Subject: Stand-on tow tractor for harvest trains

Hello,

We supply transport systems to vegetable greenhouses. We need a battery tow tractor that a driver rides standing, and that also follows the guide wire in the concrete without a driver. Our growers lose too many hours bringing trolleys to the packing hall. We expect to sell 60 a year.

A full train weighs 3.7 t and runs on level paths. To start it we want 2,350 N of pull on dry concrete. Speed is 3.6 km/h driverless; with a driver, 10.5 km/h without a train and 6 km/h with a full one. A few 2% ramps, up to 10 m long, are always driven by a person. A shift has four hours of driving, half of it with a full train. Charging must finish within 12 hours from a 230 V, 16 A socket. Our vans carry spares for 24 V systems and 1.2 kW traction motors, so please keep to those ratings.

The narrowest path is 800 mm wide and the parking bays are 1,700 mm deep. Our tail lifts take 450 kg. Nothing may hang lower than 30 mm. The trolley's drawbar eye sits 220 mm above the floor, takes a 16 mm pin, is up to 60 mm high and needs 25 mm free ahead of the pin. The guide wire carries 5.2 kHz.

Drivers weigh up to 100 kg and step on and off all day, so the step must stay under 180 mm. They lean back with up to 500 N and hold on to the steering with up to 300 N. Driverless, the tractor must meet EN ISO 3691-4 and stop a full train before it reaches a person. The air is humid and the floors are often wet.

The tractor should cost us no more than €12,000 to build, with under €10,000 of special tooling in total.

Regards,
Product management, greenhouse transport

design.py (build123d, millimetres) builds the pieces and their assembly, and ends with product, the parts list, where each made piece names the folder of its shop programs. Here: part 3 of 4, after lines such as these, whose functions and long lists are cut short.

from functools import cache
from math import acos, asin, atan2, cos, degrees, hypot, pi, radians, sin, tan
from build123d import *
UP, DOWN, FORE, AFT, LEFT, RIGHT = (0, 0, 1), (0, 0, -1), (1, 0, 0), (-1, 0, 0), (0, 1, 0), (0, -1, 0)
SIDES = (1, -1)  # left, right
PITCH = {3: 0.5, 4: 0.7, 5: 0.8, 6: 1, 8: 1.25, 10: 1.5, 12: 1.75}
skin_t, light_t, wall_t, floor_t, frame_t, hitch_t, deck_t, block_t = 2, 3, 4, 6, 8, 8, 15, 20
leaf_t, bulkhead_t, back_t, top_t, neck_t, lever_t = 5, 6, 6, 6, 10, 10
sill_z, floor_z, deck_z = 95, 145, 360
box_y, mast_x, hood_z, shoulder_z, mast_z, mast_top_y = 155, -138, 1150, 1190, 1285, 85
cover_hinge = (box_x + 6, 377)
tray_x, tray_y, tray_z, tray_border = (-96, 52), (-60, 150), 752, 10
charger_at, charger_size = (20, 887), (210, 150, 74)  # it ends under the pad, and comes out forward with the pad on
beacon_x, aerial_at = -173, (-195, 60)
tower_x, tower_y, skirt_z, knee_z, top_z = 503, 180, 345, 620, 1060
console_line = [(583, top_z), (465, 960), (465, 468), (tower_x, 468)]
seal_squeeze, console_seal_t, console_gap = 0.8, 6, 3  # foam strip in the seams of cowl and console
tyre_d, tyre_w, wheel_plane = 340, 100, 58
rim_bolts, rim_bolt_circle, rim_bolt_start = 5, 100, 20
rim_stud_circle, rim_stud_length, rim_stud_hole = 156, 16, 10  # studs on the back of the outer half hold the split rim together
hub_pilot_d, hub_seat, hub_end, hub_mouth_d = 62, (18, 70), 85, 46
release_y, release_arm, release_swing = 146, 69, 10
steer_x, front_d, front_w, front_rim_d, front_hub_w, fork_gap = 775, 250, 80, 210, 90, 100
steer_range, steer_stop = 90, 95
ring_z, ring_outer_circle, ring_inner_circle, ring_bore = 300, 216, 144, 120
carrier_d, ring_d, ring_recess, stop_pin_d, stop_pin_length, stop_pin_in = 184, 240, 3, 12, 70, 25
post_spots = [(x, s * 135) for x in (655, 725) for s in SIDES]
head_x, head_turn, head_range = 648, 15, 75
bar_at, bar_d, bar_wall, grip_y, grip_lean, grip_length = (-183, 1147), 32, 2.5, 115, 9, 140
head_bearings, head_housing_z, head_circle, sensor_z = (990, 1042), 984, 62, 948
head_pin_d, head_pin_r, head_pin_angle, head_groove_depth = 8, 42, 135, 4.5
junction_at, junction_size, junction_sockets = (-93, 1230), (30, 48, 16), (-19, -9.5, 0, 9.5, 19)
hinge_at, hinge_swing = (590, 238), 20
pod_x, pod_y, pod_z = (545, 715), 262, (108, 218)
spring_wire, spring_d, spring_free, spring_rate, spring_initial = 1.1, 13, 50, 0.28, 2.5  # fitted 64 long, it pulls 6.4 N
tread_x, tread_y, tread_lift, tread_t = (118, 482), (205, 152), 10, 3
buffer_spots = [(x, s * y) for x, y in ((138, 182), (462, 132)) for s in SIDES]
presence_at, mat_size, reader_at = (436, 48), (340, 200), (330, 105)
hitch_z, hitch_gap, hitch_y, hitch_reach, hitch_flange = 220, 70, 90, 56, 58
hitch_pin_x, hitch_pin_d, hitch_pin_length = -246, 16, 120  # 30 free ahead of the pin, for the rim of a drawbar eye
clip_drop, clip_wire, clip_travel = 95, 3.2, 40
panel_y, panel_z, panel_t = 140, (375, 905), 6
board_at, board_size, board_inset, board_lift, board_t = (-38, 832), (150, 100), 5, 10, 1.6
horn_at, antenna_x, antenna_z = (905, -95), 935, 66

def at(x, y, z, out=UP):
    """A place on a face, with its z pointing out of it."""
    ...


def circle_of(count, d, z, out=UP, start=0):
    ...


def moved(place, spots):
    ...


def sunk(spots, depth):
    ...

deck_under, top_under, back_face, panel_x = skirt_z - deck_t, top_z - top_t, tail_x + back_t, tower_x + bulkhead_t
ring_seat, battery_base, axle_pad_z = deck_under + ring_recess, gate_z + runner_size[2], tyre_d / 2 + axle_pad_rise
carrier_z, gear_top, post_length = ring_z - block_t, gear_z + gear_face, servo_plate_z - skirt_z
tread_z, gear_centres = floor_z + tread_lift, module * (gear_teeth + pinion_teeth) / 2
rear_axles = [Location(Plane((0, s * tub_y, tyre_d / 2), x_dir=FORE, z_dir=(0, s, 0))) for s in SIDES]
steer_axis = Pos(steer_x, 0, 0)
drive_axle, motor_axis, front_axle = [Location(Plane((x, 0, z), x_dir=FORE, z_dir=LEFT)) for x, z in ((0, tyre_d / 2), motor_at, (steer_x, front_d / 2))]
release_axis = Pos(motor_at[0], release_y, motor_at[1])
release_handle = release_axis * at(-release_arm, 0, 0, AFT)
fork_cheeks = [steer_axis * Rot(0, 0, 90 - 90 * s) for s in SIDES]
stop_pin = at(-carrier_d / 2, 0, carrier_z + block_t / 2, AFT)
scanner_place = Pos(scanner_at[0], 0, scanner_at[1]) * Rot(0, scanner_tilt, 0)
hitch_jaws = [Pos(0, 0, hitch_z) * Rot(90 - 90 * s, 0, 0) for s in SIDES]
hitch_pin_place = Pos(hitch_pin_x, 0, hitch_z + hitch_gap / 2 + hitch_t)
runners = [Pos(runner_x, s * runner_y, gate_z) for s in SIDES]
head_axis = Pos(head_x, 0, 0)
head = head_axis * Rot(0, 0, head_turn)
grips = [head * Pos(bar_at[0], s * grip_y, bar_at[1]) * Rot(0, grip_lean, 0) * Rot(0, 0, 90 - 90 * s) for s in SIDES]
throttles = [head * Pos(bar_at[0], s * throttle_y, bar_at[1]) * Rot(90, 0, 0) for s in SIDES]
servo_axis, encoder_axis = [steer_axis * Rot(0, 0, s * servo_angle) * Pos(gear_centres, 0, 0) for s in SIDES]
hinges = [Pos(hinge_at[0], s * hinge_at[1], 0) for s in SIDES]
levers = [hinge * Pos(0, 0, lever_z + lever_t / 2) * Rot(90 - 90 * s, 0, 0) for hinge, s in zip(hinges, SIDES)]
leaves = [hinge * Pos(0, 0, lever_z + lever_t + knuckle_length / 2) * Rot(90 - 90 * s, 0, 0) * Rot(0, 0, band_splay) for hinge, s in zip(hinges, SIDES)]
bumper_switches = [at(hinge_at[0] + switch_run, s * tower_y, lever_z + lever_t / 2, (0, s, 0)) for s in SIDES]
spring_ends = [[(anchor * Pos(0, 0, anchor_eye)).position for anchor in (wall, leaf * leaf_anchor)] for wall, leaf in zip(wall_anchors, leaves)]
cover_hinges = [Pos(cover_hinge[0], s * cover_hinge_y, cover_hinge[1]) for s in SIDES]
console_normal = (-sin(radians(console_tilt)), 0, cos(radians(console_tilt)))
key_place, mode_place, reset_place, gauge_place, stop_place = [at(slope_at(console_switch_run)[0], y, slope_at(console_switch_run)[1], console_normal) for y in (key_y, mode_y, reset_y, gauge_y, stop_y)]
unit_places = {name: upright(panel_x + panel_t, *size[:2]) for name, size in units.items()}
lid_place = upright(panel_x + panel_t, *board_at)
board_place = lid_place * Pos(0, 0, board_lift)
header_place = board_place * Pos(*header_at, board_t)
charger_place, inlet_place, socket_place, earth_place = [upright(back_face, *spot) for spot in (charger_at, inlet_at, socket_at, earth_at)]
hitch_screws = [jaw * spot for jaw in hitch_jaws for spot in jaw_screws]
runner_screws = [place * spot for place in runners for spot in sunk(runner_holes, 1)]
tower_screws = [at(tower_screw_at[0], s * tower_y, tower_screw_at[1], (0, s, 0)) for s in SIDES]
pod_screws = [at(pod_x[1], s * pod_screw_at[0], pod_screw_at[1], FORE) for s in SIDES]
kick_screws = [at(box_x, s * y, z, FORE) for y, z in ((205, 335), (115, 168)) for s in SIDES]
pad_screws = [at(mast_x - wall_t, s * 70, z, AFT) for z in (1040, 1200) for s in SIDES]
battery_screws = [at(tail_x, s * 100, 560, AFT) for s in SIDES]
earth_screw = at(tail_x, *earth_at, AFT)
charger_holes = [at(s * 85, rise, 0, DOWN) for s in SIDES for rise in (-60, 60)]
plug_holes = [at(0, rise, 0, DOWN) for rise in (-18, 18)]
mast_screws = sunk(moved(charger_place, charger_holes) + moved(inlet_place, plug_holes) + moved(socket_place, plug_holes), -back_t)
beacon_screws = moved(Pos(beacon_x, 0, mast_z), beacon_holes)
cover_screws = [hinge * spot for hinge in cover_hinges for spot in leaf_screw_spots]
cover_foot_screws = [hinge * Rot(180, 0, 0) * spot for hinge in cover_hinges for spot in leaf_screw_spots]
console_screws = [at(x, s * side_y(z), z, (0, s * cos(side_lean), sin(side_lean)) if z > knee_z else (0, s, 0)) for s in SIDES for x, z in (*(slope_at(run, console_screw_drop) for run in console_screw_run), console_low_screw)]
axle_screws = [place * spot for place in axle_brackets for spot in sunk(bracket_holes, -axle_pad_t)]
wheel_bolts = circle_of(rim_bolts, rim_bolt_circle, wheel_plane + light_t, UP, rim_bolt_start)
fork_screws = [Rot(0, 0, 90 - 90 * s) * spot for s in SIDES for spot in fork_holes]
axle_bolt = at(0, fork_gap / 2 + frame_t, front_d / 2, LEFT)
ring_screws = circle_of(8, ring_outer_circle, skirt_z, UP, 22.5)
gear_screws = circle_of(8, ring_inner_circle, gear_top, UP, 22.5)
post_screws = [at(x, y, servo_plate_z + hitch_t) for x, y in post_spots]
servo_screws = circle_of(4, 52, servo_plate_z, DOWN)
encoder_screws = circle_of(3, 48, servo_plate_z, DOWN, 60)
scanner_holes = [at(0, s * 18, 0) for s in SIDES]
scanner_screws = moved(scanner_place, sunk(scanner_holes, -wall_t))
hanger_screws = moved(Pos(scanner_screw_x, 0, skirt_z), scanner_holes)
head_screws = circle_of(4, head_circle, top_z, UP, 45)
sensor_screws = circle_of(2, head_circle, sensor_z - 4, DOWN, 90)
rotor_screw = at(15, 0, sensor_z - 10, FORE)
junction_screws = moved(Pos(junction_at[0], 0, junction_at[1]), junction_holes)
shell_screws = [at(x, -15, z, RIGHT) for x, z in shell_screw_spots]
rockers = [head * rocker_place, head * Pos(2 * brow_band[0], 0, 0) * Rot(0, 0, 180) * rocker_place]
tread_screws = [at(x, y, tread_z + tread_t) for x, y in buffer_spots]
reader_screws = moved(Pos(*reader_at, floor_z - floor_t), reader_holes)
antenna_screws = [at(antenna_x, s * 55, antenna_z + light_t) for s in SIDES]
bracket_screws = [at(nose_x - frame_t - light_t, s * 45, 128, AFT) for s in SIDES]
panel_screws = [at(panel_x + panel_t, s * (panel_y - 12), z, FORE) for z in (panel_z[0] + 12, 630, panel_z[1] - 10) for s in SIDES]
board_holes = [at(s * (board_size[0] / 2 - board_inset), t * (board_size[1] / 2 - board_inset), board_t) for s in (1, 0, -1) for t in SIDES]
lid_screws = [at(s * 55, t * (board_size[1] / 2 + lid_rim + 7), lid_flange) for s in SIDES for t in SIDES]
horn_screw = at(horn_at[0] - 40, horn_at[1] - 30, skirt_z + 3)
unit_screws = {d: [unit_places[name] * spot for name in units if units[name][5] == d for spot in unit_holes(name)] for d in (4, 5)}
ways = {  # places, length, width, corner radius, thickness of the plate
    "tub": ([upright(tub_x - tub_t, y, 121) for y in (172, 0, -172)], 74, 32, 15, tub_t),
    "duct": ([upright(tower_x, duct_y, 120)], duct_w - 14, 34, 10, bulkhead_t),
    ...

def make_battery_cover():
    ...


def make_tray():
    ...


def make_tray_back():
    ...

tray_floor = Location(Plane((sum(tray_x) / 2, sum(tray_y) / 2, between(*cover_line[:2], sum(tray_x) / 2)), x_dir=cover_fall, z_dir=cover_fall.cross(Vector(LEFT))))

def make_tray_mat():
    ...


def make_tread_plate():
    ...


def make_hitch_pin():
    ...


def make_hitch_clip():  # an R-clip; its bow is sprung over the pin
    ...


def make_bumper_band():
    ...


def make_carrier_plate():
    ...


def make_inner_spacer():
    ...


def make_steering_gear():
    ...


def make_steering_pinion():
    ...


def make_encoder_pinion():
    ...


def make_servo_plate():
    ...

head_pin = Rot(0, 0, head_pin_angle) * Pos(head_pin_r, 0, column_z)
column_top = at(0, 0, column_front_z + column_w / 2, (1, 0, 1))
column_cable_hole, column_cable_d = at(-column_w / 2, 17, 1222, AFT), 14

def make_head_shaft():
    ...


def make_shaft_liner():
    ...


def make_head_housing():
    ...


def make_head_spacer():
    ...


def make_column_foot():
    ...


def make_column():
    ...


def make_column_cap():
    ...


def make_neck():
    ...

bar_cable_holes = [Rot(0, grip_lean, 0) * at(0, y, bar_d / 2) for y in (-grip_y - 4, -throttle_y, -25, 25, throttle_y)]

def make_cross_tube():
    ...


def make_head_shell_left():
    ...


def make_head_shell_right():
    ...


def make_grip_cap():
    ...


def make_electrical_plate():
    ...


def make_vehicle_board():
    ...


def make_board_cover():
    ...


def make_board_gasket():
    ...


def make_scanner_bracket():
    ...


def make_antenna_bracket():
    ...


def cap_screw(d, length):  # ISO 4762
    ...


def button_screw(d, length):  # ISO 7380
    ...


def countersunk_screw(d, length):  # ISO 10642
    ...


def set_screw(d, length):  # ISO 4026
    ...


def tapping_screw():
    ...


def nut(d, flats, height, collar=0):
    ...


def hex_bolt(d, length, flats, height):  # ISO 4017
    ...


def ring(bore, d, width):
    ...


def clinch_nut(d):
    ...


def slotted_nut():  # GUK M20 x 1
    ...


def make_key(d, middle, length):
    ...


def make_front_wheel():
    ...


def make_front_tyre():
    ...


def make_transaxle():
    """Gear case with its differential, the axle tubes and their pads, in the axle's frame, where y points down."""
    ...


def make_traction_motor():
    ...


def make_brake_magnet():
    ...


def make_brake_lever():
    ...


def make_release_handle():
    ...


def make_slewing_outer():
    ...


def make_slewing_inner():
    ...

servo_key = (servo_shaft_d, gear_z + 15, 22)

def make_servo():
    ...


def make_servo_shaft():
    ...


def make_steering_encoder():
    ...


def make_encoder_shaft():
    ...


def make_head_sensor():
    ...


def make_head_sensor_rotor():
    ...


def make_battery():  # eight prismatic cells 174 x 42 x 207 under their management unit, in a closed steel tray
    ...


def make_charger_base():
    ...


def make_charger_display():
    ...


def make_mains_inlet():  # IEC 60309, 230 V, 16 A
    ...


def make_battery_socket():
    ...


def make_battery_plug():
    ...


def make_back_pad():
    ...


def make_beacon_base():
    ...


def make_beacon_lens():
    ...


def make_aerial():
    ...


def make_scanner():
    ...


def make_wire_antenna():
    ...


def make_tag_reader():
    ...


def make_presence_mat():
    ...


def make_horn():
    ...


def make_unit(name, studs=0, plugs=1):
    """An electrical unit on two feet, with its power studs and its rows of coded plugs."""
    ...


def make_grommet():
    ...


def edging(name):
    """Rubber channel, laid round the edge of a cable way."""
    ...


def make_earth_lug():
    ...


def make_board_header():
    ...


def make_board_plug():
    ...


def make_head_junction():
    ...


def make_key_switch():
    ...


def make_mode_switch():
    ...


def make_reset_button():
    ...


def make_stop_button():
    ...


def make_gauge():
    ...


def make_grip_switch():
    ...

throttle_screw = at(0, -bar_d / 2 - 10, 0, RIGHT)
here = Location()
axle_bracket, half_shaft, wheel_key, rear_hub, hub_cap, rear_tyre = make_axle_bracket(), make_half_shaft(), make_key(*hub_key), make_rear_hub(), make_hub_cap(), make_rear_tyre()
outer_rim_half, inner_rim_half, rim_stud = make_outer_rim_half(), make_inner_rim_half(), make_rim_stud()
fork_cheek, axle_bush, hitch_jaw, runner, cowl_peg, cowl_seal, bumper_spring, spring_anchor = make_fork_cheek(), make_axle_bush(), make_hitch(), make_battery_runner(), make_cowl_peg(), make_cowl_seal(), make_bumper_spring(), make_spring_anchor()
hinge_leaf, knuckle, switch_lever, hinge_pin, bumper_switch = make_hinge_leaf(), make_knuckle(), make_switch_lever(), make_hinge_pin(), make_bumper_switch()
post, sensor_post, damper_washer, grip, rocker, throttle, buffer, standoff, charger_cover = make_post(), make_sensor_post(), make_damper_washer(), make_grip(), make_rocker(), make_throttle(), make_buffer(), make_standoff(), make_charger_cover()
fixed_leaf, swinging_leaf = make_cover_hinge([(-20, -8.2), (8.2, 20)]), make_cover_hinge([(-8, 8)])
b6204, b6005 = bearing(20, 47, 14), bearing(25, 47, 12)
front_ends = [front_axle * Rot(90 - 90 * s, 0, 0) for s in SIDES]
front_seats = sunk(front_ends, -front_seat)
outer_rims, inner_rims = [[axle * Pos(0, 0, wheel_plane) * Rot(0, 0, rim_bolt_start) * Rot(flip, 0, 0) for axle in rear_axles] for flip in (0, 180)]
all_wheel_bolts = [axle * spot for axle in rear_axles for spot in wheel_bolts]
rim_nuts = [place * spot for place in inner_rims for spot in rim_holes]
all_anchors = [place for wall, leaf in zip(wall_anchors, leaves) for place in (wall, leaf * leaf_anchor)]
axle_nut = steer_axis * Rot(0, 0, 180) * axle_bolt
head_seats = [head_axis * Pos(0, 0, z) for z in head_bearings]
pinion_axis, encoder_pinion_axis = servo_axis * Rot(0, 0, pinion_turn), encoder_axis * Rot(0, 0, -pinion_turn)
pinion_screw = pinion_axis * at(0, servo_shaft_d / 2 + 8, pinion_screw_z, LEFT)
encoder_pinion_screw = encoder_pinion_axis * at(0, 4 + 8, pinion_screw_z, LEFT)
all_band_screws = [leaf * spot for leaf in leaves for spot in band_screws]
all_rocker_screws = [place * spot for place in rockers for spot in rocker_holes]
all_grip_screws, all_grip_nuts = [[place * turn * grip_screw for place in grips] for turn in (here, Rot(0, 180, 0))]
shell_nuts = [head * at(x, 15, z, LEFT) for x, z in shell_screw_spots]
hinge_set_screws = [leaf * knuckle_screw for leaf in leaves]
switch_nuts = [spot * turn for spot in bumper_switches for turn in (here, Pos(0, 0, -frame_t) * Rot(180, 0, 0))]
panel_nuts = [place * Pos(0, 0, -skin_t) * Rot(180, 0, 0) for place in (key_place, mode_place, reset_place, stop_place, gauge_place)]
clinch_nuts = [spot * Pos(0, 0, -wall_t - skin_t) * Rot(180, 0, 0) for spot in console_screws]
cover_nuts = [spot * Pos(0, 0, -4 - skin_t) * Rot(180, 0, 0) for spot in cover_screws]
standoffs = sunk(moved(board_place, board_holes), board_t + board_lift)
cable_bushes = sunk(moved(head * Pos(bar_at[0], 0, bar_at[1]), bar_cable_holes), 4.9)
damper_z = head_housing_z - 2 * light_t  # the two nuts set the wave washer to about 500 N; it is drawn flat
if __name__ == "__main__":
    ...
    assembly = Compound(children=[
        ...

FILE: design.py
        *[place * button_screw(6, 10) for place in kick_screws],  # Kick plate screw
        here * make_battery_cover(),  # Battery cover-1
        *[place * clinch_nut(4) for place in cover_nuts],  # Cover nut
        here * make_tray(),  # Tray-1
        here * make_tray_back(),  # Tray back-1
        tray_floor * make_tray_mat(),  # Tray mat-1
        *[place * Rot(180, 0, 0) * fixed_leaf for place in cover_hinges],  # Cover hinge foot
        *[place * swinging_leaf for place in cover_hinges],  # Cover hinge leaf
        *[place * button_screw(4, 8) for place in cover_screws + cover_foot_screws],  # Cover hinge screw
        Pos(0, 0, tread_z) * make_tread_plate(),  # Tread plate-1
        *[Pos(x, y, floor_z) * buffer for x, y in buffer_spots],  # Tread buffer
        *[place * button_screw(6, 8) for place in tread_screws],  # Tread screw
        Pos(mast_x, 0, 0) * make_back_pad(),  # Back pad-1
        *[place * cap_screw(8, 16) for place in pad_screws],  # Pad screw
        *[place * hitch_jaw for place in hitch_jaws],  # Hitch
        *[place * cap_screw(10, 25) for place in hitch_screws],  # Hitch screw
        hitch_pin_place * make_hitch_pin(),  # Hitch pin-1
        hitch_pin_place * Pos(0, 0, -clip_drop) * make_hitch_clip(),  # Hitch clip-1

        here * make_bumper_band(),  # Bumper band-1
        *[place * hinge_leaf for place in leaves],  # Bumper leaf
        *[place * knuckle for place in leaves],  # Bumper knuckle
        *[place * switch_lever for place in levers],  # Switch lever
        *[place * Pos(0, 0, pod_z[1]) * hinge_pin for place in hinges],  # Bumper pin
        *[place * set_screw(5, 6) for place in hinge_set_screws],  # Bumper set screw
        *[place * button_screw(5, 6) for place in all_band_screws],  # Band screw
        *[place * bumper_switch for place in bumper_switches],  # Bumper switch
        *[place * nut(12, 18, 6) for place in switch_nuts],  # Bumper switch nut
        *[place * spring_anchor for place in all_anchors],  # Spring anchor
        *[at(*start, end - start) * bumper_spring for start, end in spring_ends],  # Bumper spring

        drive_axle * make_transaxle(),  # Transaxle-1
        motor_axis * make_traction_motor(),  # Traction motor-1
        motor_axis * make_brake_magnet(),  # Brake magnet-1
        release_axis * make_brake_lever(),  # Brake lever-1
        release_handle * make_release_handle(),  # Release handle-1
        *[place * cap_screw(10, 30) for place in axle_screws],  # Axle screw
        *[axle * half_shaft for axle in rear_axles],  # Half shaft
        *[axle * wheel_key for axle in rear_axles],  # Hub key
        *[axle * rear_hub for axle in rear_axles],  # Rear hub
        *[axle * Pos(0, 0, hub_seat[1]) * ring(21, 37, 3) for axle in rear_axles],  # Axle washer
        *[axle * Pos(0, 0, hub_seat[1] + 3) * slotted_nut() for axle in rear_axles],  # Axle nut
        *[axle * hub_cap for axle in rear_axles],  # Hub cap
        *[place * outer_rim_half for place in outer_rims],  # Outer rim half
        *[place * inner_rim_half for place in inner_rims],  # Inner rim half
        *[axle * Pos(0, 0, wheel_plane) * rear_tyre for axle in rear_axles],  # Rear tyre
        *[place * rim_stud for place in sunk(rim_nuts, light_t)],  # Rim stud
        *[place * nut(8, 13, 6.8, 2.4) for place in rim_nuts],  # Rim nut
        *[place * hex_bolt(12, 20, 18, 7.5) for place in all_wheel_bolts],  # Wheel bolt

        steer_axis * make_carrier_plate(),  # Carrier plate-1
        steer_axis * stop_pin * Pos(0, 0, -stop_pin_in) * ring(0, stop_pin_d, stop_pin_length),  # Steering stop pin-1
        *[place * fork_cheek for place in fork_cheeks],  # Fork cheek
        *[place * cap_screw(10, 25) for place in moved(steer_axis, fork_screws)],  # Fork screw
        front_axle * make_front_wheel(),  # Front wheel-1
        front_axle * make_front_tyre(),  # Front tyre-1
        *[place * b6204[0] for place in front_seats],  # Wheel bearing inner
        *[place * b6204[1] for place in front_seats],  # Wheel bearing outer
        front_axle * make_inner_spacer(),  # Inner spacer-1
        *[place * axle_bush for place in front_ends],  # Axle bush
        steer_axis * axle_bolt * hex_bolt(12, 140, 18, 7.5),  # Front axle bolt-1
        axle_nut * nut(12, 18, 10.8, 3.6),  # Front axle nut-1

        steer_axis * make_slewing_outer(),  # Slewing ring outer-1
        steer_axis * make_slewing_inner(),  # Slewing ring inner-1
        *[place * cap_screw(10, 35) for place in moved(steer_axis, ring_screws)],  # Slewing ring screw
        steer_axis * make_steering_gear(),  # Steering gear-1

        *[place * cap_screw(8, 90) for place in moved(steer_axis, gear_screws)],  # Gear screw
        *[Pos(x, y, skirt_z) * post for x, y in post_spots],  # Servo post
        here * make_servo_plate(),  # Servo plate-1
        *[place * cap_screw(8, 70) for place in post_screws],  # Post screw
        servo_axis * make_servo(),  # Steering servo-1
        pinion_axis * make_servo_shaft(),  # Servo shaft-1
        *[place * cap_screw(5, 16) for place in moved(servo_axis, servo_screws)],  # Servo screw
        pinion_axis * make_key(*servo_key),  # Pinion key-1
        pinion_axis * make_steering_pinion(),  # Steering pinion-1
        encoder_axis * make_steering_encoder(),  # Steering encoder-1
        encoder_pinion_axis * make_encoder_shaft(),  # Steering encoder shaft-1
        *[place * cap_screw(4, 16) for place in moved(encoder_axis, encoder_screws)],  # Steering encoder screw
        encoder_pinion_axis * make_encoder_pinion(),  # Encoder pinion-1
        *[place * set_screw(5, 8) for place in (pinion_screw, encoder_pinion_screw)],  # Pinion set screw

        head_axis * make_head_housing(),  # Head housing-1
        *[place * countersunk_screw(5, 16) for place in moved(head_axis, head_screws)],  # Head housing screw
        *[place * b6005[0] for place in head_seats],  # Head bearing inner
        *[place * b6005[1] for place in head_seats],  # Head bearing outer
        head_axis * make_head_spacer(),  # Head spacer-1
        head * make_head_shaft(),  # Head shaft-1
        head * make_shaft_liner(),  # Shaft liner-1
        head * make_column_foot(),  # Column foot-1
        head * head_pin * Pos(0, 0, -14) * ring(0, head_pin_d, 14),  # Head stop pin-1
        head * make_column(),  # Column-1
        head * Location(Plane(column_top.position, x_dir=(1, 0, -1), z_dir=(1, 0, 1))) * make_column_cap(),  # Column cap-1
        head * make_neck(),  # Neck-1
        head * Pos(bar_at[0], 0, bar_at[1]) * make_cross_tube(),  # Cross tube-1
        head * column_cable_hole * make_grommet(),  # Column grommet-1
        head * Pos(junction_at[0], 0, junction_at[1]) * make_head_junction(),  # Head junction-1
        *[place * cap_screw(3, 25) for place in moved(head, junction_screws)],  # Junction screw
        *[place * ring(7.5, 10.3, 4) for place in cable_bushes],  # Cable bush
        head * Pos(0, 0, head_housing_z) * damper_washer,  # Friction washer-1
        head * Pos(0, 0, head_housing_z - light_t) * damper_washer,  # Thrust washer-1
        head * Pos(0, 0, damper_z - 0.55) * ring(25, 44, 0.5),  # Damper spring-1
        *[head * Pos(0, 0, damper_z - 0.6 - 12 * k) * nut(24, 36, 12) for k in (1, 2)],  # Damper nut
        *[place * sensor_post for place in moved(head_axis, circle_of(2, head_circle, 0, UP, 90))],  # Sensor post
        head_axis * make_head_sensor(),  # Head sensor-1
        head * make_head_sensor_rotor(),  # Head sensor rotor-1
        head * rotor_screw * set_screw(3, 5),  # Sensor set screw-1
        *[place * cap_screw(4, 50) for place in moved(head_axis, sensor_screws)],  # Head sensor screw
        head * make_head_shell_left(),  # Head shell left-1
        head * make_head_shell_right(),  # Head shell right-1
        *[place * cap_screw(5, 40) for place in moved(head, shell_screws)],  # Shell screw
        *[place * nut(5, 8, 4.7, 1.5) for place in shell_nuts + all_grip_nuts],  # Head nut
        *[place * rocker for place in rockers],  # Rocker switch
        *[place * tapping_screw() for place in all_rocker_screws],  # Rocker screw
        *[place * throttle for place in throttles],  # Throttle
        *[place * throttle_screw * set_screw(5, 10) for place in throttles],  # Throttle set screw
        *[place * grip for place in grips],  # Grip
        *[place * cap_screw(5, 55) for place in all_grip_screws],  # Grip screw
        grips[0] * Pos(0, 0, grip_length) * make_grip_cap(),  # Grip cap-1
        grips[1] * Pos(0, 0, grip_length) * make_grip_switch(),  # Grip switch-1

        *[place * edging("tub") for place in ways["tub"][0]],  # Tub edging
        ways["duct"][0][0] * edging("duct"),  # Duct edging-1
        ways["sensor"][0][0] * edging("sensor"),  # Sensor edging-1
        ways["signal"][0][0] * edging("signal"),  # Signal edging-1
        ways["power"][0][0] * edging("power"),  # Power edging-1
        ways["nose"][0][0] * edging("nose"),  # Nose edging-1
        here * make_battery(),  # Battery-1
        *[place * runner for place in runners],  # Battery runner
        *[place * countersunk_screw(5, 16) for place in runner_screws],  # Runner screw
        earth_screw * button_screw(5, 16),  # Earth screw-1
        earth_place * make_earth_lug(),  # Earth lug-1
        earth_place * Pos(0, 0, 1) * nut(5, 8, 4.7, 1.5),  # Earth nut-1
        *[place * button_screw(8, 20) for place in battery_screws],  # Battery screw
        charger_place * make_charger_base(),  # Charger-1
        *[charger_place * Pos(x, 0, 0) * charger_cover for x in (0, -charger_size[0] / 2 - 41)],  # Charger heat sink
        charger_place * make_charger_display(),  # Charger display-1
        inlet_place * make_mains_inlet(),  # Mains inlet-1
        socket_place * make_battery_socket(),  # Battery socket-1
        socket_place * make_battery_plug(),  # Battery plug-1
        *[place * button_screw(5, 16) for place in mast_screws],  # Mast screw
        Pos(beacon_x, 0, mast_z) * make_beacon_base(),  # Beacon-1
        Pos(beacon_x, 0, mast_z) * make_beacon_lens(),  # Beacon lens-1
        *[place * button_screw(4, 10) for place in beacon_screws],  # Beacon screw
        Pos(*aerial_at, mast_z) * make_aerial(),  # Aerial-1
        scanner_place * make_scanner(),  # Scanner-1
        here * make_scanner_bracket(),  # Scanner bracket-1
        *[place * button_screw(5, 12) for place in scanner_screws],  # Scanner screw
        *[place * cap_screw(5, 20) for place in hanger_screws],  # Scanner bracket screw
        here * make_antenna_bracket(),  # Antenna bracket-1
        *[place * button_screw(5, 8) for place in bracket_screws],  # Bracket screw
        Pos(antenna_x, 0, antenna_z) * make_wire_antenna(),  # Wire antenna-1
        *[place * button_screw(5, 12) for place in antenna_screws + reader_screws],  # Sensor screw
        Pos(*reader_at, floor_z - floor_t) * make_tag_reader(),  # Tag reader-1
        Pos(0, 0, floor_z) * make_presence_mat(),  # Presence mat-1
        Pos(*horn_at, skirt_z) * make_horn(),  # Horn-1
        horn_screw * cap_screw(6, 12),  # Horn screw-1
        here * make_electrical_plate(),  # Electrical plate-1
        *[place * cap_screw(6, 12) for place in panel_screws],  # Plate screw
        unit_places["inverter"] * make_unit("inverter", 5),  # Inverter-1
        unit_places["contactor"] * make_unit("contactor", 2),  # Contactor-1
        unit_places["fuse"] * make_unit("fuse", 2, 0),  # Main fuse-1
        unit_places["fuse box"] * make_unit("fuse box", 2, 5),  # Fuse box-1
        unit_places["steering drive"] * make_unit("steering drive", 4),  # Steering drive-1
        unit_places["relay"] * make_unit("relay", 0, 4),  # Safety relay-1
        unit_places["converter"] * make_unit("converter"),  # Converter-1
        unit_places["radio"] * make_unit("radio"),  # Radio-1
        *[place * cap_screw(5, 8) for place in unit_screws[5]],  # Power unit screw
        *[place * cap_screw(4, 8) for place in unit_screws[4]],  # Control unit screw
        *[place * standoff for place in standoffs],  # Board standoff
        board_place * make_vehicle_board(),  # Vehicle board-1
        *[place * cap_screw(3, 6) for place in moved(board_place, board_holes)],  # Board screw
        header_place * make_board_header(),  # Board header-1
        header_place * make_board_plug(),  # Board plug-1
        lid_place * make_board_gasket(),  # Board gasket-1
        lid_place * make_board_cover(),  # Board cover-1
        *[place * cap_screw(4, 10) for place in moved(lid_place, lid_screws)],  # Board cover screw
        key_place * make_key_switch(),  # Key switch-1
        mode_place * make_mode_switch(),  # Mode switch-1
        reset_place * make_reset_button(),  # Reset button-1
        stop_place * make_stop_button(),  # Emergency stop-1
        gauge_place * make_gauge(),  # Battery gauge-1
        *[place * nut(22, 27, 6) for place in panel_nuts[:-1]],  # Panel nut
        panel_nuts[-1] * ring(52, 62, 8),  # Gauge nut-1
    ])

    BLUE, ORANGE, BLACK, STEEL = "#1f2c42 paint", "#f27b12 paint", "#1b1b1d plastic", "zinc steel"
    S235, S355, DC01, C45, ALU, SHEET_ALU = "mild steel S235", "structural steel S355", "steel DC01", "steel C45", "aluminium 6061-T6", "aluminium 5052-H32"

    def made(material, finish, *names, **more):
        return {name: {"folder": name.lower().replace(" ", "_"), "material": material, "finish": finish, **more} for name in names}

    def thread(d, spot, depth, male=False, pitch=None):
        return {"male": male, "d": d, "pitch": pitch or PITCH[d], "from": list(spot.position), "to": list((spot * Pos(0, 0, -depth)).position)}

    def threads(d, spots, depth):
        return [thread(d, spot, depth) for spot in spots]

    def unit(name, finish, grams, material="steel", **more):
        return {"bought": name, "finish": finish, "grams": grams, "material": material, **more}

    def each(name, count, first=1):
        return [f"{name}-{k}" for k in range(first, first + count)]

    def one(*names):
        return [f"{name}-1" for name in names]

    def way_of(place):
        return [round(v, 5) for v in Plane(place).z_dir]

    def put(copies, way=None, travel=None, **more):
        copies = [copies] if isinstance(copies, str) else copies
        return {"put": copies, **({"from": list(way), "travel": travel} if way else {}), **more}

    def drive_in(name, places, travel, first=1, then=None):
        """Steps for screws or nuts, one for each way that they come from; then: a further move that takes them out into the open."""
        ways = {}
        for copy, place in zip(each(name, len(places), first), places):
            ways.setdefault(tuple(way_of(place)), []).append(copy)
        return [put(copies, path=[[v * travel for v in way], then]) if then else put(copies, way, travel) for way, copies in ways.items()]

    def joined(how, first, *others):
        return [[first, other, how] for other in others]

    def both(name, k=1):
        return [f"{name} inner-{k}", f"{name} outer-{k}"]

    TRANSAXLE = "transaxle: AC induction motor 24 V 1.2 kW with encoder and winding thermistor, gearbox 25:1 with differential, 450 N m peak, spring-applied brake 24 V 25 W, 8 N m, with latching hand release and its switch"
    SERVO = "servo gearmotor 24 V 150 W with its own encoder and a 40:1 planetary head"
    WHEEL = "polyurethane wheel 250 x 80 on a cast iron centre, seats for two 6204"
    CHARGER = "battery charger 230 V to 24 V 20 A, with a drive-inhibit contact that mains opens"
    HEADER = "sealed 35-way board header and plug, keyed, IP67, 8 A and 0.5 to 1.5 mm2 a contact"
    frame_parts = ["Nose", "Apron", "Toe guard", "Rear plate", "Battery floor", "Tub front", "Axle bracket", "Cable duct", "Crown", "Drive deck", "Stop block", "Tower side left", "Tower side right",
                   "Top plate", "Mudguard", "Ballast", "Mast side left", "Mast side right", "Mast hood", "Mast back", "Pad plate", "Bumper box left", "Bumper box right", "Hinge lug"]
    standard = {
        "Side screw": "ISO7380 M6x8", "Console nut": "CLINCH M6", "Cover nut": "CLINCH M4", "Console screw": "ISO7380 M6x12", "Kick plate screw": "ISO7380 M6x10", "Cover hinge screw": "ISO7380 M4x8", "Tread screw": "ISO7380 M6x8",
        "Pad screw": "ISO4762 M8x16", "Hitch screw": "ISO4762 M10x25", "Bumper set screw": "ISO4026 M5x6", "Band screw": "ISO7380 M5x6", "Bumper switch nut": "ISO4035 M12x1",
        "Axle screw": "ISO4762 M10x30", "Axle washer": "ISO7089 M20", "Rim nut": "ISO7040 M8", "Wheel bolt": "ISO4017 M12x20",
        "Fork screw": "ISO4762 M10x25", "Wheel bearing inner": "BEARING 6204", "Wheel bearing outer": "BEARING 6204", "Front axle bolt": "ISO4017 M12x140", "Front axle nut": "ISO7040 M12",
        "Runner screw": "ISO10642 M5x16", "Junction screw": "ISO4762 M3x25", "Board cover screw": "ISO4762 M4x10", "Slewing ring screw": "ISO4762 M10x35", "Gear screw": "ISO4762 M8x90", "Post screw": "ISO4762 M8x70",
        "Servo screw": "ISO4762 M5x16", "Steering encoder screw": "ISO4762 M4x16", "Pinion set screw": "ISO4026 M5x8", "Head housing screw": "ISO10642 M5x16", "Head bearing inner": "BEARING 6005", "Head bearing outer": "BEARING 6005",
        "Head stop pin": "ISO2338 8x14", "Damper spring": "DIN137 M24", "Damper nut": "ISO4035 M24x1.5", "Head sensor screw": "ISO4762 M4x50", "Shell screw": "ISO4762 M5x40", "Head nut": "ISO7040 M5",
        "Rocker screw": "TAPPING 2.9x9.5", "Throttle set screw": "ISO4026 M5x10", "Grip screw": "ISO4762 M5x55", "Battery screw": "ISO7380 M8x20", "Mast screw": "ISO7380 M5x16", "Beacon screw": "ISO7380 M4x10",
        "Scanner screw": "ISO7380 M5x12", "Scanner bracket screw": "ISO4762 M5x20", "Bracket screw": "ISO7380 M5x8", "Sensor screw": "ISO7380 M5x12", "Horn screw": "ISO4762 M6x12", "Plate screw": "ISO4762 M6x12",
        "Power unit screw": "ISO4762 M5x8", "Control unit screw": "ISO4762 M4x8", "Board screw": "ISO4762 M3x6", "Sensor set screw": "ISO4026 M3x5",
        "Earth screw": "ISO7380 M5x16", "Earth nut": "ISO7040 M5"}
    switch_thread = [thread(22, here, 16, True, 1.5)]

    pieces = {
        **made(S235, BLUE, *frame_parts, "Kick plate", "Hitch", "Fork cheek", "Column foot", "Column", "Column cap", "Neck", "Cross tube"),
        **made(S355, BLUE, "Chassis side left", "Chassis side right", "Platform", "Bulkhead"),
        **made(DC01, BLUE, "Console"),
        **made(DC01, ORANGE, "Cowl lower", "Cowl upper", "Battery cover", "Tray", "Tray back"),
        **made(S235, ORANGE, "Cowl foot"),
        **made(DC01, "#9aa0a0 paint", "Outer rim half", "Inner rim half"),
        **made(SHEET_ALU, "aluminium", "Tread plate", "Electrical plate", "Antenna bracket"),
        **made("stainless spring steel 301", "stainless steel", "Bumper band", flexible=True),
        **made(S235, STEEL, "Bumper leaf", "Bumper knuckle", "Switch lever", "Servo plate", "Thrust washer", "Inner spacer", "Axle bush", "Head spacer", "Scanner bracket"),
        **made(S355, STEEL, "Carrier plate"),
        **made(S355, "steel", "Head shaft"),
        **made(C45, STEEL, "Rear hub", "Hitch pin"),
        **made(C45, "blackened steel", "Steering gear", "Steering pinion", "Encoder pinion"),
        **made("stainless steel 303", "stainless steel", "Cowl peg"),
        **made("stainless steel 303", "stainless steel", "Cowl lock", threads=[thread(8, at(0, 0, -2), 12, True)]),
        **made(ALU, "aluminium", "Head housing", "Hub cap", "Grip cap", "Servo post", "Sensor post"),
        **made("acetal (POM)", "white plastic", "Friction washer", "Battery runner"),
        **made("rubber EPDM", "black rubber", "Board gasket", "Tray mat"),
        **made("PA12", BLACK, "Head shell left", "Head shell right", "Grip", "Board cover"),
        **made("FR4", "green plastic", "Vehicle board"),
        **{name: {"bought": size} for name, size in standard.items()},
        "Rear tyre": unit("solid non-marking tyre 340 x 100 for an 8 inch split rim", "#b59a72 rubber", 7000, "rubber"),
        "Rim stud": unit("weld stud ISO 13918 PT M8 x 16", "steel", 6, threads=[thread(8, at(0, 0, rim_stud_length), rim_stud_length - 1, True)]),
        "Front tyre": unit(WHEEL, "#b59a72 rubber", 1350, "TPU"),
        "Front wheel": unit(WHEEL, "dark grey paint", 6900, "cast iron"),
        "Bumper pin": unit("clevis pin ISO 2341 A 10 x 120", "stainless steel", 78, "stainless steel"),
        "Bumper spring": unit(f"stock tension spring {spring_wire} x {spring_d}, free length {spring_free}, {spring_rate} N/mm, initial tension {spring_initial} N, with two hooks", "stainless steel", 8, "stainless steel"),
        "Spring anchor": unit("spring anchor M5 with a flat eye", "stainless steel", 3, "stainless steel", threads=[thread(5, here, leaf_t - 0.5, True)]),
        "Hitch clip": unit("spring clip (R-clip), 3.2 mm wire, for a 16 mm pin", STEEL, 11, "spring steel", flexible=True),
        "Cowl seal": unit("self-adhesive EPDM foam strip 4 x 3, 665 long", "black rubber", 2, "foam"),
        "Console seal": unit(f"self-adhesive EPDM foam strip {top_t} x {console_seal_t}, 275 long", "black rubber", 2, "foam"),
        "Hub key": unit("parallel key DIN 6885 A 8 x 7 x 45", "steel", 19),
        "Pinion key": unit("parallel key DIN 6885 A 5 x 5 x 22", "steel", 4),
        "Transaxle": unit(TRANSAXLE, "dark grey paint", 25000, "cast iron"),
        "Half shaft": unit(TRANSAXLE, "steel", 1280, threads=[thread(20, at(0, 0, hub_end), hub_end - hub_seat[1], True, 1)]),
        "Traction motor": unit(TRANSAXLE, "aluminium", 14500, "aluminium"),
        "Brake magnet": unit(TRANSAXLE, STEEL, 1700),
        "Brake lever": unit(TRANSAXLE, STEEL, 190, threads=[thread(8, at(-release_arm, 0, 0, AFT), 10)]),
        "Release handle": unit("screw-in lever handle M8 x 75", "#c8201c plastic", 45, threads=[thread(8, here, 9, True)]),
        "Steering stop pin": unit(f"hardened dowel pin ISO 8734 A {stop_pin_d} m6 x {stop_pin_length}", "steel", 62),
        "Slewing ring outer": unit("sealed four-point slewing ring bearing 120 x 240 x 33", "steel", 4100, threads=threads(10, sunk(ring_screws, skirt_z - ring_seat), 30)),
        "Slewing ring inner": unit("sealed four-point slewing ring bearing 120 x 240 x 33", "steel", 3400),
        "Steering servo": unit(SERVO, "#2a2a2c paint", 2900, threads=threads(5, sunk(servo_screws, hitch_t), 12)),
        "Servo shaft": unit(SERVO, "steel", 80),
        "Steering encoder": unit("multi-turn absolute encoder 24 V, CANopen, 58 mm", "aluminium", 300, "aluminium", threads=threads(4, sunk(encoder_screws, hitch_t), 10)),
        "Steering encoder shaft": unit("multi-turn absolute encoder 24 V, CANopen, 58 mm", "steel", 30),
        "Head sensor": unit("hollow-shaft angle sensor 5 V, two channels, 20 mm bore", BLACK, 60, "PA6-GF30"),
        "Head sensor rotor": unit("hollow-shaft angle sensor 5 V, two channels, 20 mm bore", "brass", 45, "brass", threads=threads(3, [rotor_screw], 5)),
        "Rocker switch": unit("sealed rocker switch 24 V 2 A, two contacts and a common", "#c8c4c0 plastic", 20, "PA6"),
        "Throttle": unit("thumb throttle 5 V, Hall sensor, for a 32 mm tube", "#3a3a3d plastic", 70, "PA6", threads=[thread(5, throttle_screw * Pos(0, 0, 2), 12)]),
        "Grip switch": unit("thumb switch 24 V 2 A with snap-in stem", "#f27b12 plastic", 45, "PA6"),
        "Back pad": unit("moulded backrest cushion with four M8 inserts", "#202023 plastic", 2600, "foam", threads=threads(8, moved(Pos(-mast_x, 0, 0), sunk(pad_screws, wall_t)), 16)),
        "Cover hinge foot": unit("constant-torque hinge 40 x 46, 3.4 N m", "#1b1b1d paint", 35, "zinc"),
        "Cover hinge leaf": unit("constant-torque hinge 40 x 46, 3.4 N m", "#1b1b1d paint", 35, "zinc"),
        "Tread buffer": unit("rubber buffer 25 x 10, M6 stud and M6 hole", "black rubber", 14, "rubber", threads=[thread(6, here, 8, True), thread(6, at(0, 0, tread_lift), 7)]),
        "Battery": unit("LiFePO4 traction battery 24 V 180 Ah in a steel tray, with BMS (protection, thermistors), 175 A fuse and a charge socket fused at 30 A", "#3b3e42 paint", 60000, threads=threads(8, sunk(battery_screws, back_t), 16)),
        "Charger": unit(CHARGER, "#c4202e plastic", 1900, "PC", threads=threads(5, charger_holes, 12)),
        "Charger heat sink": unit(CHARGER, "#c9c7c2 paint", 250, "aluminium"),
        "Charger display": unit(CHARGER, "#77797a plastic", 40, "PC"),
        "Mains inlet": unit("appliance inlet IEC 60309 230 V 16 A with cap", "#1f6fb0 plastic", 190, "PA6", threads=threads(5, plug_holes, 12)),
        "Battery socket": unit("two-pole battery connector 24 V 175 A", "#b01e2e plastic", 130, "PC", threads=threads(5, plug_holes, 12)),
        "Battery plug": unit("two-pole battery connector 24 V 175 A", "#b01e2e plastic", 130, "PC"),
        "Beacon": unit("amber LED beacon 24 V 3 W", BLACK, 140, "PC"),
        "Beacon lens": unit("amber LED beacon 24 V 3 W", "#e8791a plastic", 50, "PC"),
        "Aerial": unit("whip aerial 433 MHz with M8 stud", BLACK, 30, "PA6", threads=[thread(8, here, 8, True)]),
        "Scanner": unit("safety laser scanner 24 V 4 W, 270 degrees, 4 m protective range, two safe outputs, switched field sets", "#3f8fc8 paint", 250, "aluminium", threads=threads(5, scanner_holes, 9)),
        "Wire antenna": unit("two-coil guide wire antenna 5 V", BLACK, 260, "PC", threads=threads(5, moved(Pos(-antenna_x, 0, -antenna_z - light_t), antenna_screws), 12)),
        "Tag reader": unit("floor transponder reader 24 V 2 W", BLACK, 300, "PC"),
        "Presence mat": unit("self-adhesive four-wire safety mat 340 x 200 x 10, 24 V, closes at 250 N", BLACK, 900, "PVC"),
        "Bumper switch": unit("fail-safe inductive switch M12, 24 V, 4 mm, two tested outputs, PL d", "chrome", 30, "brass", threads=[thread(12, at(0, 0, 22), 52, True, 1)]),
        "Horn": unit("horn 24 V 1.5 A", BLACK, 180),
        "Inverter": unit("AC traction inverter 24 V 200 A, IP65, CAN, with safe torque off and a motor thermistor input", "#2c2c2e plastic", 1700, "aluminium"),
        "Contactor": unit("main contactor 24 V 150 A with mirror contact", BLACK, 480, "PBT-GF30"),
        "Main fuse": unit("covered fuse holder with 150 A fuse", BLACK, 120, "PBT-GF30"),
        "Fuse box": unit("sealed fuse box 24 V with minus bus: 25 A, 10 A, 5 A and four 3 A fuses, coded plugs", BLACK, 260, "PBT-GF30"),
        "Board header": unit(HEADER, BLACK, 45, "PBT-GF30"),
        "Board plug": unit(HEADER, BLACK, 50, "PBT-GF30"),
        "Head junction": unit("passive junction box 24 V 2 A, five coded miniature sockets and a nine-way trunk socket", BLACK, 30, "PA6"),
        "Steering drive": unit("servo drive 24 V 20 A, IP65, CAN, with safe torque off", "aluminium", 420, "aluminium"),
        "Safety relay": unit("configurable safety relay 24 V, PL e: 20 safe inputs, 6 safe outputs 2 A, speed monitor, CAN, coded plugs", "#e6c020 plastic", 420, "PA6"),
        "Converter": unit("DC converter 24 V to 12 V 5 A", "aluminium", 240, "aluminium"),
        "Radio": unit("radio modem 12 V 2 W, 433 MHz", "#8a8d90 plastic", 140, "ABS"),
        "Shaft liner": unit("slit EPDM sleeve 8 x 12, 152 long", "black rubber", 11, "rubber"),
        "Column grommet": unit("slit grommet for a 14 mm hole in 3 mm sheet", "black rubber", 1, "rubber"),
        **{f"{name.capitalize()} edging": unit(f"rubber grommet strip for {t} mm plate, {2 * (length + width) - 1.7 * radius:.0f} long", "black rubber", 10, "rubber") for name, (_, length, width, radius, t) in ways.items()},
        "Earth lug": unit("ring terminal M5, 2.5 mm2", "copper", 2, "copper"),
        "Axle nut": unit("self-locking slotted nut GUK M20 x 1", STEEL, 28, threads=[thread(20, at(0, 0, 9.6), 9.6, False, 1)]),
        "Lock nut": unit("weld nut DIN 929 M8", BLUE, 6, threads=[thread(8, at(0, 0, 6.5), 6.5)]),
        "Cable bush": unit("slit cable bush for a 10 mm hole", "black rubber", 0.4, "rubber"),
        "Board standoff": unit("hexagon standoff M3 x 10, male and female", "brass", 2, "brass", threads=[thread(3, here, panel_t - 1, True), thread(3, at(0, 0, board_lift), 7)]),
        "Key switch": unit("key switch 22 mm, 24 V 10 A", BLACK, 60, "PA6", threads=switch_thread),
        "Mode switch": unit("selector switch 22 mm, two channels, 24 V 2 A", BLACK, 40, "PA6", threads=switch_thread),
        "Reset button": unit("push button 22 mm, two channels, 24 V 2 A", "#1f6fb0 plastic", 35, "PA6", threads=switch_thread),
        "Emergency stop": unit("emergency stop button 22 mm, two channels, 24 V 6 A", "#c8201c plastic", 60, "PA6", threads=switch_thread),
        "Battery gauge": unit("battery gauge 52 mm, 24 V", BLACK, 90, "ABS", threads=[thread(52, here, 20, True, 1.5)]),
        "Panel nut": unit("panel nut M22 x 1.5", BLACK, 2, "PA6", threads=[thread(22, at(0, 0, 6), 6, False, 1.5)]),
        "Gauge nut": unit("ring nut M52 x 1.5", BLACK, 8, "PA6", threads=[thread(52, at(0, 0, 8), 8, False, 1.5)]),
    }

    def rear_wheel(k):
        return [f"{name}-{k}" for name in ("Half shaft", "Hub key", "Rear hub", "Axle washer", "Axle nut", "Hub cap", "Rear tyre", "Outer rim half", "Inner rim half")] + [copy for name in ("Wheel bolt", "Rim stud", "Rim nut") for copy in each(name, rim_bolts, rim_bolts * (k - 1) + 1)]

    def bumper_hinge(k):
        return [f"{name}-{k}" for name in ("Bumper leaf", "Bumper knuckle", "Switch lever", "Bumper pin", "Bumper set screw")] + each("Band screw", 4, 4 * k - 3) + [f"Spring anchor-{2 * k}"]

    bodies = {
        "frame": one("Platform"),
        "carrier": one("Carrier plate", "Steering stop pin", "Slewing ring inner", "Steering gear", "Inner spacer", "Front axle bolt", "Front axle nut")
        + each("Fork cheek", 2) + each("Fork screw", len(fork_screws)) + each("Axle bush", 2) + each("Wheel bearing inner", 2) + each("Gear screw", 8),
        "front wheel": one("Front wheel", "Front tyre") + each("Wheel bearing outer", 2),
        "brake lever": one("Brake lever", "Release handle"),
        "steering pinion": one("Steering pinion", "Servo shaft", "Pinion key", "Pinion set screw"),
        "encoder pinion": one("Encoder pinion", "Steering encoder shaft") + ["Pinion set screw-2"],
        "head": one("Head shaft", "Shaft liner", "Column foot", "Head stop pin", "Column", "Column cap", "Neck", "Cross tube", "Friction washer", "Thrust washer", "Damper spring", "Head sensor rotor", "Sensor set screw", "Column grommet", "Head junction", "Head shell left", "Head shell right", "Grip cap", "Grip switch")
        + [copy for name in ("Head bearing inner", "Damper nut", "Junction screw", "Shell screw", "Rocker switch", "Throttle", "Throttle set screw", "Grip", "Grip screw") for copy in each(name, 2)] + each("Head nut", 4) + each("Rocker screw", 4) + each("Cable bush", len(bar_cable_holes)),
        "left wheel": rear_wheel(1),
        "right wheel": rear_wheel(2),
        "left bumper hinge": bumper_hinge(1) + one("Bumper band"),  # the band is screwed to both hinges and bends between them
        "right bumper hinge": bumper_hinge(2),
        "battery cover": one("Battery cover", "Tray", "Tray back", "Tray mat") + each("Cover hinge leaf", 2) + each("Cover hinge screw", 4) + each("Cover nut", 4),
        "hitch pin": one("Hitch pin"),
        "hitch clip": one("Hitch clip"),
    }

    joins = [  # welds are MIG fillets, stitched along thin sheet; the seams that show are ground flush
        *[join for k, hand in ((1, "left"), (2, "right")) for join in (
            *joined("weld", f"Chassis side {hand}-1", *one("Rear plate", "Battery floor", "Tub front", "Platform", "Bulkhead", "Drive deck", "Nose", "Apron", f"Tower side {hand}", f"Mast side {hand}", f"Bumper box {hand}"), f"Mudguard-{k}", f"Hinge lug-{k}", f"Axle bracket-{k}"),
            *joined("weld", f"Tower side {hand}-1", *one("Bulkhead", "Crown", "Top plate")),
            *joined("weld", f"Mast side {hand}-1", *one("Mast back", "Mast hood", "Pad plate"), f"Mudguard-{k}"),
            *joined("weld", f"Ballast-{k}", f"Mast side {hand}-1", f"Mudguard-{k}"),
            [f"Hub key-{k}", f"Half shaft-{k}", "press"], [f"Hub cap-{k}", f"Rear hub-{k}", "press"], [f"Cowl seal-{k}", f"Tower side {hand}-1", "glue"],
            *joined("clamp", f"Rear tyre-{k}", f"Outer rim half-{k}", f"Inner rim half-{k}"), *joined("weld", f"Outer rim half-{k}", *each("Rim stud", rim_bolts, rim_bolts * (k - 1) + 1)),
            [f"Stop block-{k}", "Drive deck-1", "weld"], [f"Cowl foot-{k}", "Cowl lower-1", "weld"], [f"Cowl peg-{k}", "Drive deck-1", "press"], *joined("weld", f"Bumper knuckle-{k}", f"Bumper leaf-{k}", f"Switch lever-{k}"),
            [f"Wheel bearing outer-{k}", "Front wheel-1", "press"], [f"Head bearing outer-{k}", "Head housing-1", "press"], [f"Head bearing inner-{k}", "Head shaft-1", "press"])],
        *joined("weld", "Battery floor-1", *one("Rear plate", "Tub front")),
        *joined("weld", "Platform-1", *one("Tub front", "Bulkhead", "Cable duct")), ["Presence mat-1", "Platform-1", "glue"],
        *joined("weld", "Nose-1", *one("Drive deck", "Apron")), ["Apron-1", "Toe guard-1", "weld"],
        *joined("weld", "Mast back-1", *one("Rear plate", "Mast hood")),
        ["Drive deck-1", "Bulkhead-1", "weld"], ["Crown-1", "Top plate-1", "weld"], ["Crown-1", "Lock nut-1", "weld"], ["Pad plate-1", "Mast hood-1", "weld"], ["Cowl lower-1", "Cowl upper-1", "weld"],
        *joined("weld", "Tray-1", *one("Battery cover", "Tray back")),
        *joined("press", "Console-1", *each("Console nut", len(console_screws))), *joined("press", "Battery cover-1", *each("Cover nut", 4)),
        ["Steering stop pin-1", "Carrier plate-1", "press"], ["Pinion key-1", "Servo shaft-1", "press"],
        ["Tray mat-1", "Battery cover-1", "glue"], ["Console seal-1", "Top plate-1", "glue"], ["Board header-1", "Vehicle board-1", "solder"], ["Board plug-1", "Board header-1", "snap"],
        *joined("weld", "Column foot-1", *one("Head shaft", "Column")),
        *joined("weld", "Column-1", *one("Column cap", "Neck")),
        ["Neck-1", "Cross tube-1", "weld"], ["Head stop pin-1", "Column foot-1", "press"], ["Shaft liner-1", "Head shaft-1", "press"],
        ["Grip cap-1", "Grip-1", "glue"], ["Grip switch-1", "Grip-2", "snap"],
        ["Charger display-1", "Charger-1", "glue"],  # it comes fixed in the bought charger
        *joined("press", "Cross tube-1", *each("Cable bush", len(bar_cable_holes))),
    ]

    tray_reach = Vector(tray_x[1], tray_z) - Vector(cover_hinge)
    cover_swing = round(degrees(asin((console_line[1][0] - cover_hinge[0]) / tray_reach.length) - atan2(tray_reach.X, tray_reach.Y)), 2)  # until the tray leans on the console
    joints = [
        {"name": "steering", "type": "hinge", "on": "frame", "moves": "carrier", "at": [steer_x, 0, ring_z], "axis": UP, "range": [-steer_range, steer_range]},  # the controller makes it follow the head or the wire; nothing couples them
        {"name": "front wheel", "type": "hinge", "on": "carrier", "moves": "front wheel", "at": list(front_axle.position), "axis": LEFT},
        {"name": "brake release", "type": "hinge", "on": "frame", "moves": "brake lever", "at": list(release_axis.position), "axis": UP, "range": [0, release_swing], "holds_by": one("Brake magnet", "Brake lever")},
        {"name": "steering pinion", "type": "hinge", "on": "frame", "moves": "steering pinion", "at": list((servo_axis * Pos(0, 0, gear_top)).position), "axis": UP},
        {"name": "encoder pinion", "type": "hinge", "on": "frame", "moves": "encoder pinion", "at": list((encoder_axis * Pos(0, 0, gear_top)).position), "axis": UP},
        {"name": "head", "type": "hinge", "on": "frame", "moves": "head", "at": [head_x, 0, top_under], "axis": UP, "range": [-head_range - head_turn, head_range - head_turn], "holds_by": one("Friction washer", "Head housing")},
        *[{"name": f"{hand} wheel", "type": "hinge", "on": "frame", "moves": f"{hand} wheel", "at": list((axle * Pos(0, 0, wheel_plane)).position), "axis": LEFT} for hand, axle in zip(("left", "right"), rear_axles)],
        *[{"name": f"{hand} bumper hinge", "type": "hinge", "on": "frame", "moves": f"{hand} bumper hinge", "at": list(leaf.position), "axis": [0, 0, s], "range": [0, hinge_swing]} for hand, leaf, s in zip(("left", "right"), leaves, SIDES)],
        {"name": "battery cover", "type": "hinge", "on": "frame", "moves": "battery cover", "at": [cover_hinge[0], 0, cover_hinge[1]], "axis": LEFT, "range": [0, cover_swing], "holds_by": one("Cover hinge foot", "Cover hinge leaf")},
        {"name": "hitch pin", "type": "turn-slide", "on": "frame", "moves": "hitch pin", "at": [hitch_pin_x, 0, hitch_z], "axis": UP, "range": [0, hitch_pin_length + 2], "comes_out": True, "after": {"hitch clip": clip_travel}, "holds_by": "hand"},
        {"name": "hitch clip", "type": "slide", "on": "frame", "moves": "hitch clip", "at": [hitch_pin_x, 0, hitch_pin_place.position.Z - clip_drop], "axis": LEFT, "range": [0, clip_travel], "comes_out": True, "holds_by": one("Hitch clip", "Hitch pin")},
    ]

    def fit_rear_wheel(k, out):
        inboard, first = [-v for v in out], rim_bolts * (k - 1) + 1
        return [
            put(f"Hub key-{k}", FORE, 10), put(f"Rear hub-{k}", out, 100), put(f"Axle washer-{k}", out, 20), put(f"Axle nut-{k}", out, 20), put(f"Hub cap-{k}", out, 20),
            {"group": f"rim {k}", "steps": [put(f"Outer rim half-{k}"), put(each("Rim stud", rim_bolts, first), inboard, 20)]},
            {"group": f"wheel {k}", "steps": [put(f"Rear tyre-{k}"), put(f"@rim {k}", out, 80), put(f"Inner rim half-{k}", inboard, 60), put(each("Rim nut", rim_bolts, first), inboard, 60)]},
            put(f"@wheel {k}", out, 110), *drive_in("Wheel bolt", moved(rear_axles[k - 1], wheel_bolts), 60, first)]

    def fit_bumper_hinge(k, out):
        return [
            put(f"Bumper switch-{k}", out, 60), *drive_in("Bumper switch nut", switch_nuts[2 * k - 2:2 * k], 32, 2 * k - 1), put(f"Spring anchor-{2 * k - 1}", out, 10),
            {"group": f"leaf {k}", "steps": [put(f"Bumper knuckle-{k}"), put(f"Bumper leaf-{k}", FORE, 20), put(f"Switch lever-{k}", DOWN, 20)]}, put(f"@leaf {k}", out, 90), put(f"Bumper pin-{k}", UP, 125),
            *drive_in("Bumper set screw", [hinge_set_screws[k - 1]], 10, k), *drive_in("Spring anchor", [all_anchors[2 * k - 1]], 10, 2 * k), put(f"Bumper spring-{k}", DOWN, 90)]

    bar_way, grip_way = way_of(head * at(0, 0, 0, LEFT)), way_of(grips[0])
    bar_back = [-v for v in bar_way]

    order = [
        # the frame, welded
        put("Battery floor-1"), put("Rear plate-1", AFT, 30), put("Tub front-1", FORE, 30), put("Chassis side left-1", LEFT, 30), put("Chassis side right-1", RIGHT, 30), put(each("Axle bracket", 2), DOWN, 140), put("Bulkhead-1", UP, 260),
        {"group": "platform", "steps": [put("Platform-1"), put("Cable duct-1", DOWN, 20)]}, put("@platform", UP, 900),
        {"group": "deck", "steps": [put("Drive deck-1"), put(each("Stop block", 2), DOWN, 20)]}, put("@deck", UP, 700), put("Nose-1", FORE, 140), put("Apron-1", FORE, 140), put("Toe guard-1", DOWN, 20),
        put("Tower side left-1", LEFT, 30), put("Tower side right-1", RIGHT, 30), put("Top plate-1", UP, 30), {"group": "crown", "steps": [put("Crown-1"), put("Lock nut-1", AFT, 15)]}, put("@crown", FORE, 110),
        put("Mast back-1", UP, 30), put("Mast side left-1", LEFT, 90), put("Mast side right-1", RIGHT, 90), put("Mast hood-1", UP, 140), put("Pad plate-1", FORE, 30),
        put("Mudguard-1", LEFT, 30), put("Mudguard-2", RIGHT, 30), put(each("Ballast", 2), UP, 30), put("Hinge lug-1", LEFT, 30), put("Hinge lug-2", RIGHT, 30), put("Bumper box left-1", LEFT, 90), put("Bumper box right-1", RIGHT, 90),
        # what is welded beside it
        {"group": "column", "steps": [put("Column foot-1"), put("Head shaft-1", DOWN, 20), put("Column-1", UP, 20), put("Column cap-1", UP, 20), put("Neck-1", way_of(head * at(0, 0, 0, AFT)), 20), put("Cross tube-1", bar_way, 150), put("Head stop pin-1", DOWN, 20)]},
        {"group": "cowl", "steps": [put("Cowl lower-1"), put("Cowl upper-1", UP, 20), put(each("Cowl foot", 2), DOWN, 20)]},
        {"group": "cover", "steps": [put("Battery cover-1"), put("Tray-1", UP, 20), put("Tray back-1", UP, 70), *drive_in("Cover nut", cover_nuts, 10), put("Tray mat-1", UP, 100)]},
        # after coating: edging and seals, transaxle, rear wheels and hitch
        put(each("Tub edging", 3), AFT, 25), put(one("Duct edging", "Sensor edging"), FORE, 15), put(one("Signal edging", "Power edging", "Nose edging"), UP, 20),
        put(each("Cowl seal", 2), FORE, 10), put("Console seal-1", AFT, 10), *drive_in("Side screw", tower_screws + pod_screws, 12),
        put(one("Transaxle", "Traction motor", "Brake magnet", "Brake lever") + each("Half shaft", 2), DOWN, 220), *drive_in("Axle screw", axle_screws, 120), put("Release handle-1", AFT, 50),
        *fit_rear_wheel(1, LEFT), *fit_rear_wheel(2, RIGHT),
        put(each("Hitch", 2), AFT, 20), *drive_in("Hitch screw", hitch_screws, 60), put("Hitch pin-1", UP, hitch_pin_length + 2), put("Hitch clip-1", LEFT, clip_travel),
        # sensors in the nose, and the bumper's hinges
        {"group": "antenna", "steps": [put("Antenna bracket-1"), put("Wire antenna-1", DOWN, 20), *drive_in("Sensor screw", antenna_screws, 12)]},
        put("@antenna", path=[[-90, 0, 0], [0, 0, -160]]), *drive_in("Bracket screw", bracket_screws, 90, then=[0, 0, -160]),
        {"group": "scanner", "steps": [put("Scanner bracket-1"), put("Scanner-1", DOWN, 20), *drive_in("Scanner screw", scanner_screws, 15)]},
        put("@scanner", path=[[-90, 0, 0], [0, 0, -300]]), *drive_in("Scanner bracket screw", hanger_screws, 25), put(each("Cowl peg", 2), UP, 15),
        *fit_bumper_hinge(1, LEFT), *fit_bumper_hinge(2, RIGHT),
        # the fork and its wheel, on the bench
        {"group": "front wheel", "steps": [
            put(one("Front wheel", "Front tyre")), put(both("Wheel bearing", 1), LEFT, 20), put("Inner spacer-1", RIGHT, 80), put(both("Wheel bearing", 2), RIGHT, 20), put("Axle bush-1", LEFT, 20), put("Axle bush-2", RIGHT, 20)]},
        {"group": "fork", "steps": [
            put("Carrier plate-1"), put("Steering stop pin-1", AFT, 30), put(each("Fork cheek", 2), DOWN, 20), *drive_in("Fork screw", moved(steer_axis, fork_screws), 200),
            put("@front wheel", DOWN, 160), put("Front axle bolt-1", LEFT, 145), put("Front axle nut-1", RIGHT, 30)]},
        put(both("Slewing ring"), DOWN, 320), *drive_in("Slewing ring screw", moved(steer_axis, ring_screws), 40), put("@fork", DOWN, 320), put("Steering gear-1", UP, 60), *drive_in("Gear screw", moved(steer_axis, gear_screws), 95),
        # the electrical plate and the steering servo
        {"group": "board", "steps": [put("Vehicle board-1"), put("Board header-1", FORE, 10)]},
        {"group": "electrics", "steps": [
            put("Electrical plate-1"), put(one("Inverter", "Contactor", "Main fuse", "Fuse box", "Steering drive", "Safety relay", "Converter", "Radio"), FORE, 20), *drive_in("Power unit screw", unit_screws[5], 70), *drive_in("Control unit screw", unit_screws[4], 90),
            *drive_in("Board standoff", standoffs, 10), put("@board", FORE, 10), *drive_in("Board screw", moved(board_place, board_holes), 10),
            put("Board gasket-1", FORE, 80), put("Board cover-1", FORE, 80), *drive_in("Board cover screw", moved(lid_place, lid_screws), 50), put("Board plug-1", FORE, 20)]},
        put("@electrics", path=[[10, 0, 0], [0, 0, 40], [520, 0, 0]]), *drive_in("Plate screw", panel_screws, 20),
        {"group": "servo", "steps": [
            put("Servo plate-1"), put(one("Steering servo", "Servo shaft"), UP, 50), *drive_in("Servo screw", moved(servo_axis, servo_screws), 45), put("Pinion key-1", way_of(pinion_axis * at(0, 0, 0, FORE)), 10), put("Steering pinion-1", DOWN, 40),
            put(one("Steering encoder", "Steering encoder shaft"), UP, 50), *drive_in("Steering encoder screw", moved(encoder_axis, encoder_screws), 45), put("Encoder pinion-1", DOWN, 40), *drive_in("Pinion set screw", [pinion_screw, encoder_pinion_screw], 12)]},
        put(each("Servo post", 4), UP, 20), put("@servo", UP, 60), *drive_in("Post screw", post_screws, 75), put("Horn-1", UP, 20), put("Horn screw-1", UP, 20),
        # the steering head
        {"group": "head bearings", "steps": [put("Head housing-1"), put(both("Head bearing", 1), UP, 70), put("Head spacer-1", UP, 60), put(both("Head bearing", 2), UP, 20)]},
        put("@head bearings", DOWN, 60), *drive_in("Head housing screw", head_screws, 20), put("@column", UP, 150), put("Shaft liner-1", DOWN, 155),
        put("Friction washer-1", DOWN, 60), put("Thrust washer-1", DOWN, 60), put("Damper spring-1", DOWN, 60), put("Damper nut-1", DOWN, 55), put("Damper nut-2", DOWN, 45),
        put(each("Sensor post", 2), DOWN, 60), put(one("Head sensor", "Head sensor rotor"), DOWN, 25), *drive_in("Head sensor screw", sensor_screws, 55), *drive_in("Sensor set screw", [head * rotor_screw], 20),
        *drive_in("Column grommet", [head * column_cable_hole], 10), *drive_in("Cable bush", cable_bushes, 10), put("Head junction-1", UP, 20), *drive_in("Junction screw", moved(head, junction_screws), 30),
        put("Head shell left-1", bar_way, 135), put("Head shell right-1", bar_back, 135), *drive_in("Shell screw", moved(head, shell_screws), 70), *drive_in("Head nut", shell_nuts, 45),
        *drive_in("Rocker switch", rockers, 15), *drive_in("Rocker screw", all_rocker_screws, 12),
        put("Throttle-1", bar_way, 75), put("Throttle-2", bar_back, 75), *drive_in("Throttle set screw", [place * throttle_screw for place in throttles], 60),
        put("Grip-1", bar_way, 50), put("Grip-2", bar_back, 50), *drive_in("Grip screw", all_grip_screws, 70), *drive_in("Head nut", all_grip_nuts, 20, 3), put(one("Grip cap", "Grip switch"), grip_way, 25),
        # bumper, battery, platform and mast
        put("Bumper band-1", DOWN, 110), *drive_in("Band screw", all_band_screws, 10),
        put(each("Battery runner", 2), path=[[0, 0, 5], [330, 0, 0], [0, 520, 0]]), *drive_in("Runner screw", runner_screws, 20, then=[300, 0, 0]), put("Battery-1", path=[[345, 0, 0], [0, 520, 0]]), *drive_in("Battery screw", battery_screws, 25),
        put("Earth screw-1", AFT, 20), put("Earth lug-1", FORE, 80), put("Earth nut-1", FORE, 80),
        put("Kick plate-1", FORE, 90), *drive_in("Kick plate screw", kick_screws, 15),
        put("Tag reader-1", DOWN, 50), *drive_in("Sensor screw", reader_screws, 40, 3), put("Presence mat-1", path=[[0, 0, 250], [0, 560, 0]]),
        put(each("Tread buffer", 4), UP, 12), put("Tread plate-1", path=[[0, 0, 250], [0, 560, 0]]), *drive_in("Tread screw", tread_screws, 250, then=[0, 560, 0]),
        put(one("Charger", "Charger display") + each("Charger heat sink", 2), FORE, 80), put("Mains inlet-1", FORE, 80), put(one("Battery socket", "Battery plug"), FORE, 80), *drive_in("Mast screw", mast_screws, 20),
        put(one("Beacon", "Beacon lens"), UP, 20), *drive_in("Beacon screw", beacon_screws, 15), put("Aerial-1", UP, 12), put("Back pad-1", FORE, 20), *drive_in("Pad screw", pad_screws, 20),
        # the covers
        put("@cover", path=[[0, 0, 40], [60, 0, 0], [0, 520, 0]]), put(each("Cover hinge foot", 2) + each("Cover hinge leaf", 2), FORE, 20), *drive_in("Cover hinge screw", cover_screws + cover_foot_screws, 12),
        {"group": "console", "steps": [put("Console-1"), *drive_in("Console nut", clinch_nuts, 10), put(one("Key switch", "Mode switch", "Reset button", "Emergency stop", "Battery gauge"), console_normal, 50), *drive_in("Panel nut", panel_nuts[:-1], 45), *drive_in("Gauge nut", panel_nuts[-1:], 45)]},
        put("@console", AFT, 150), *drive_in("Console screw", console_screws, 15),
        put("@cowl", path=[[0, 0, 12], [420, 0, 0]]), put("Cowl lock-1", FORE, 15),
    ]
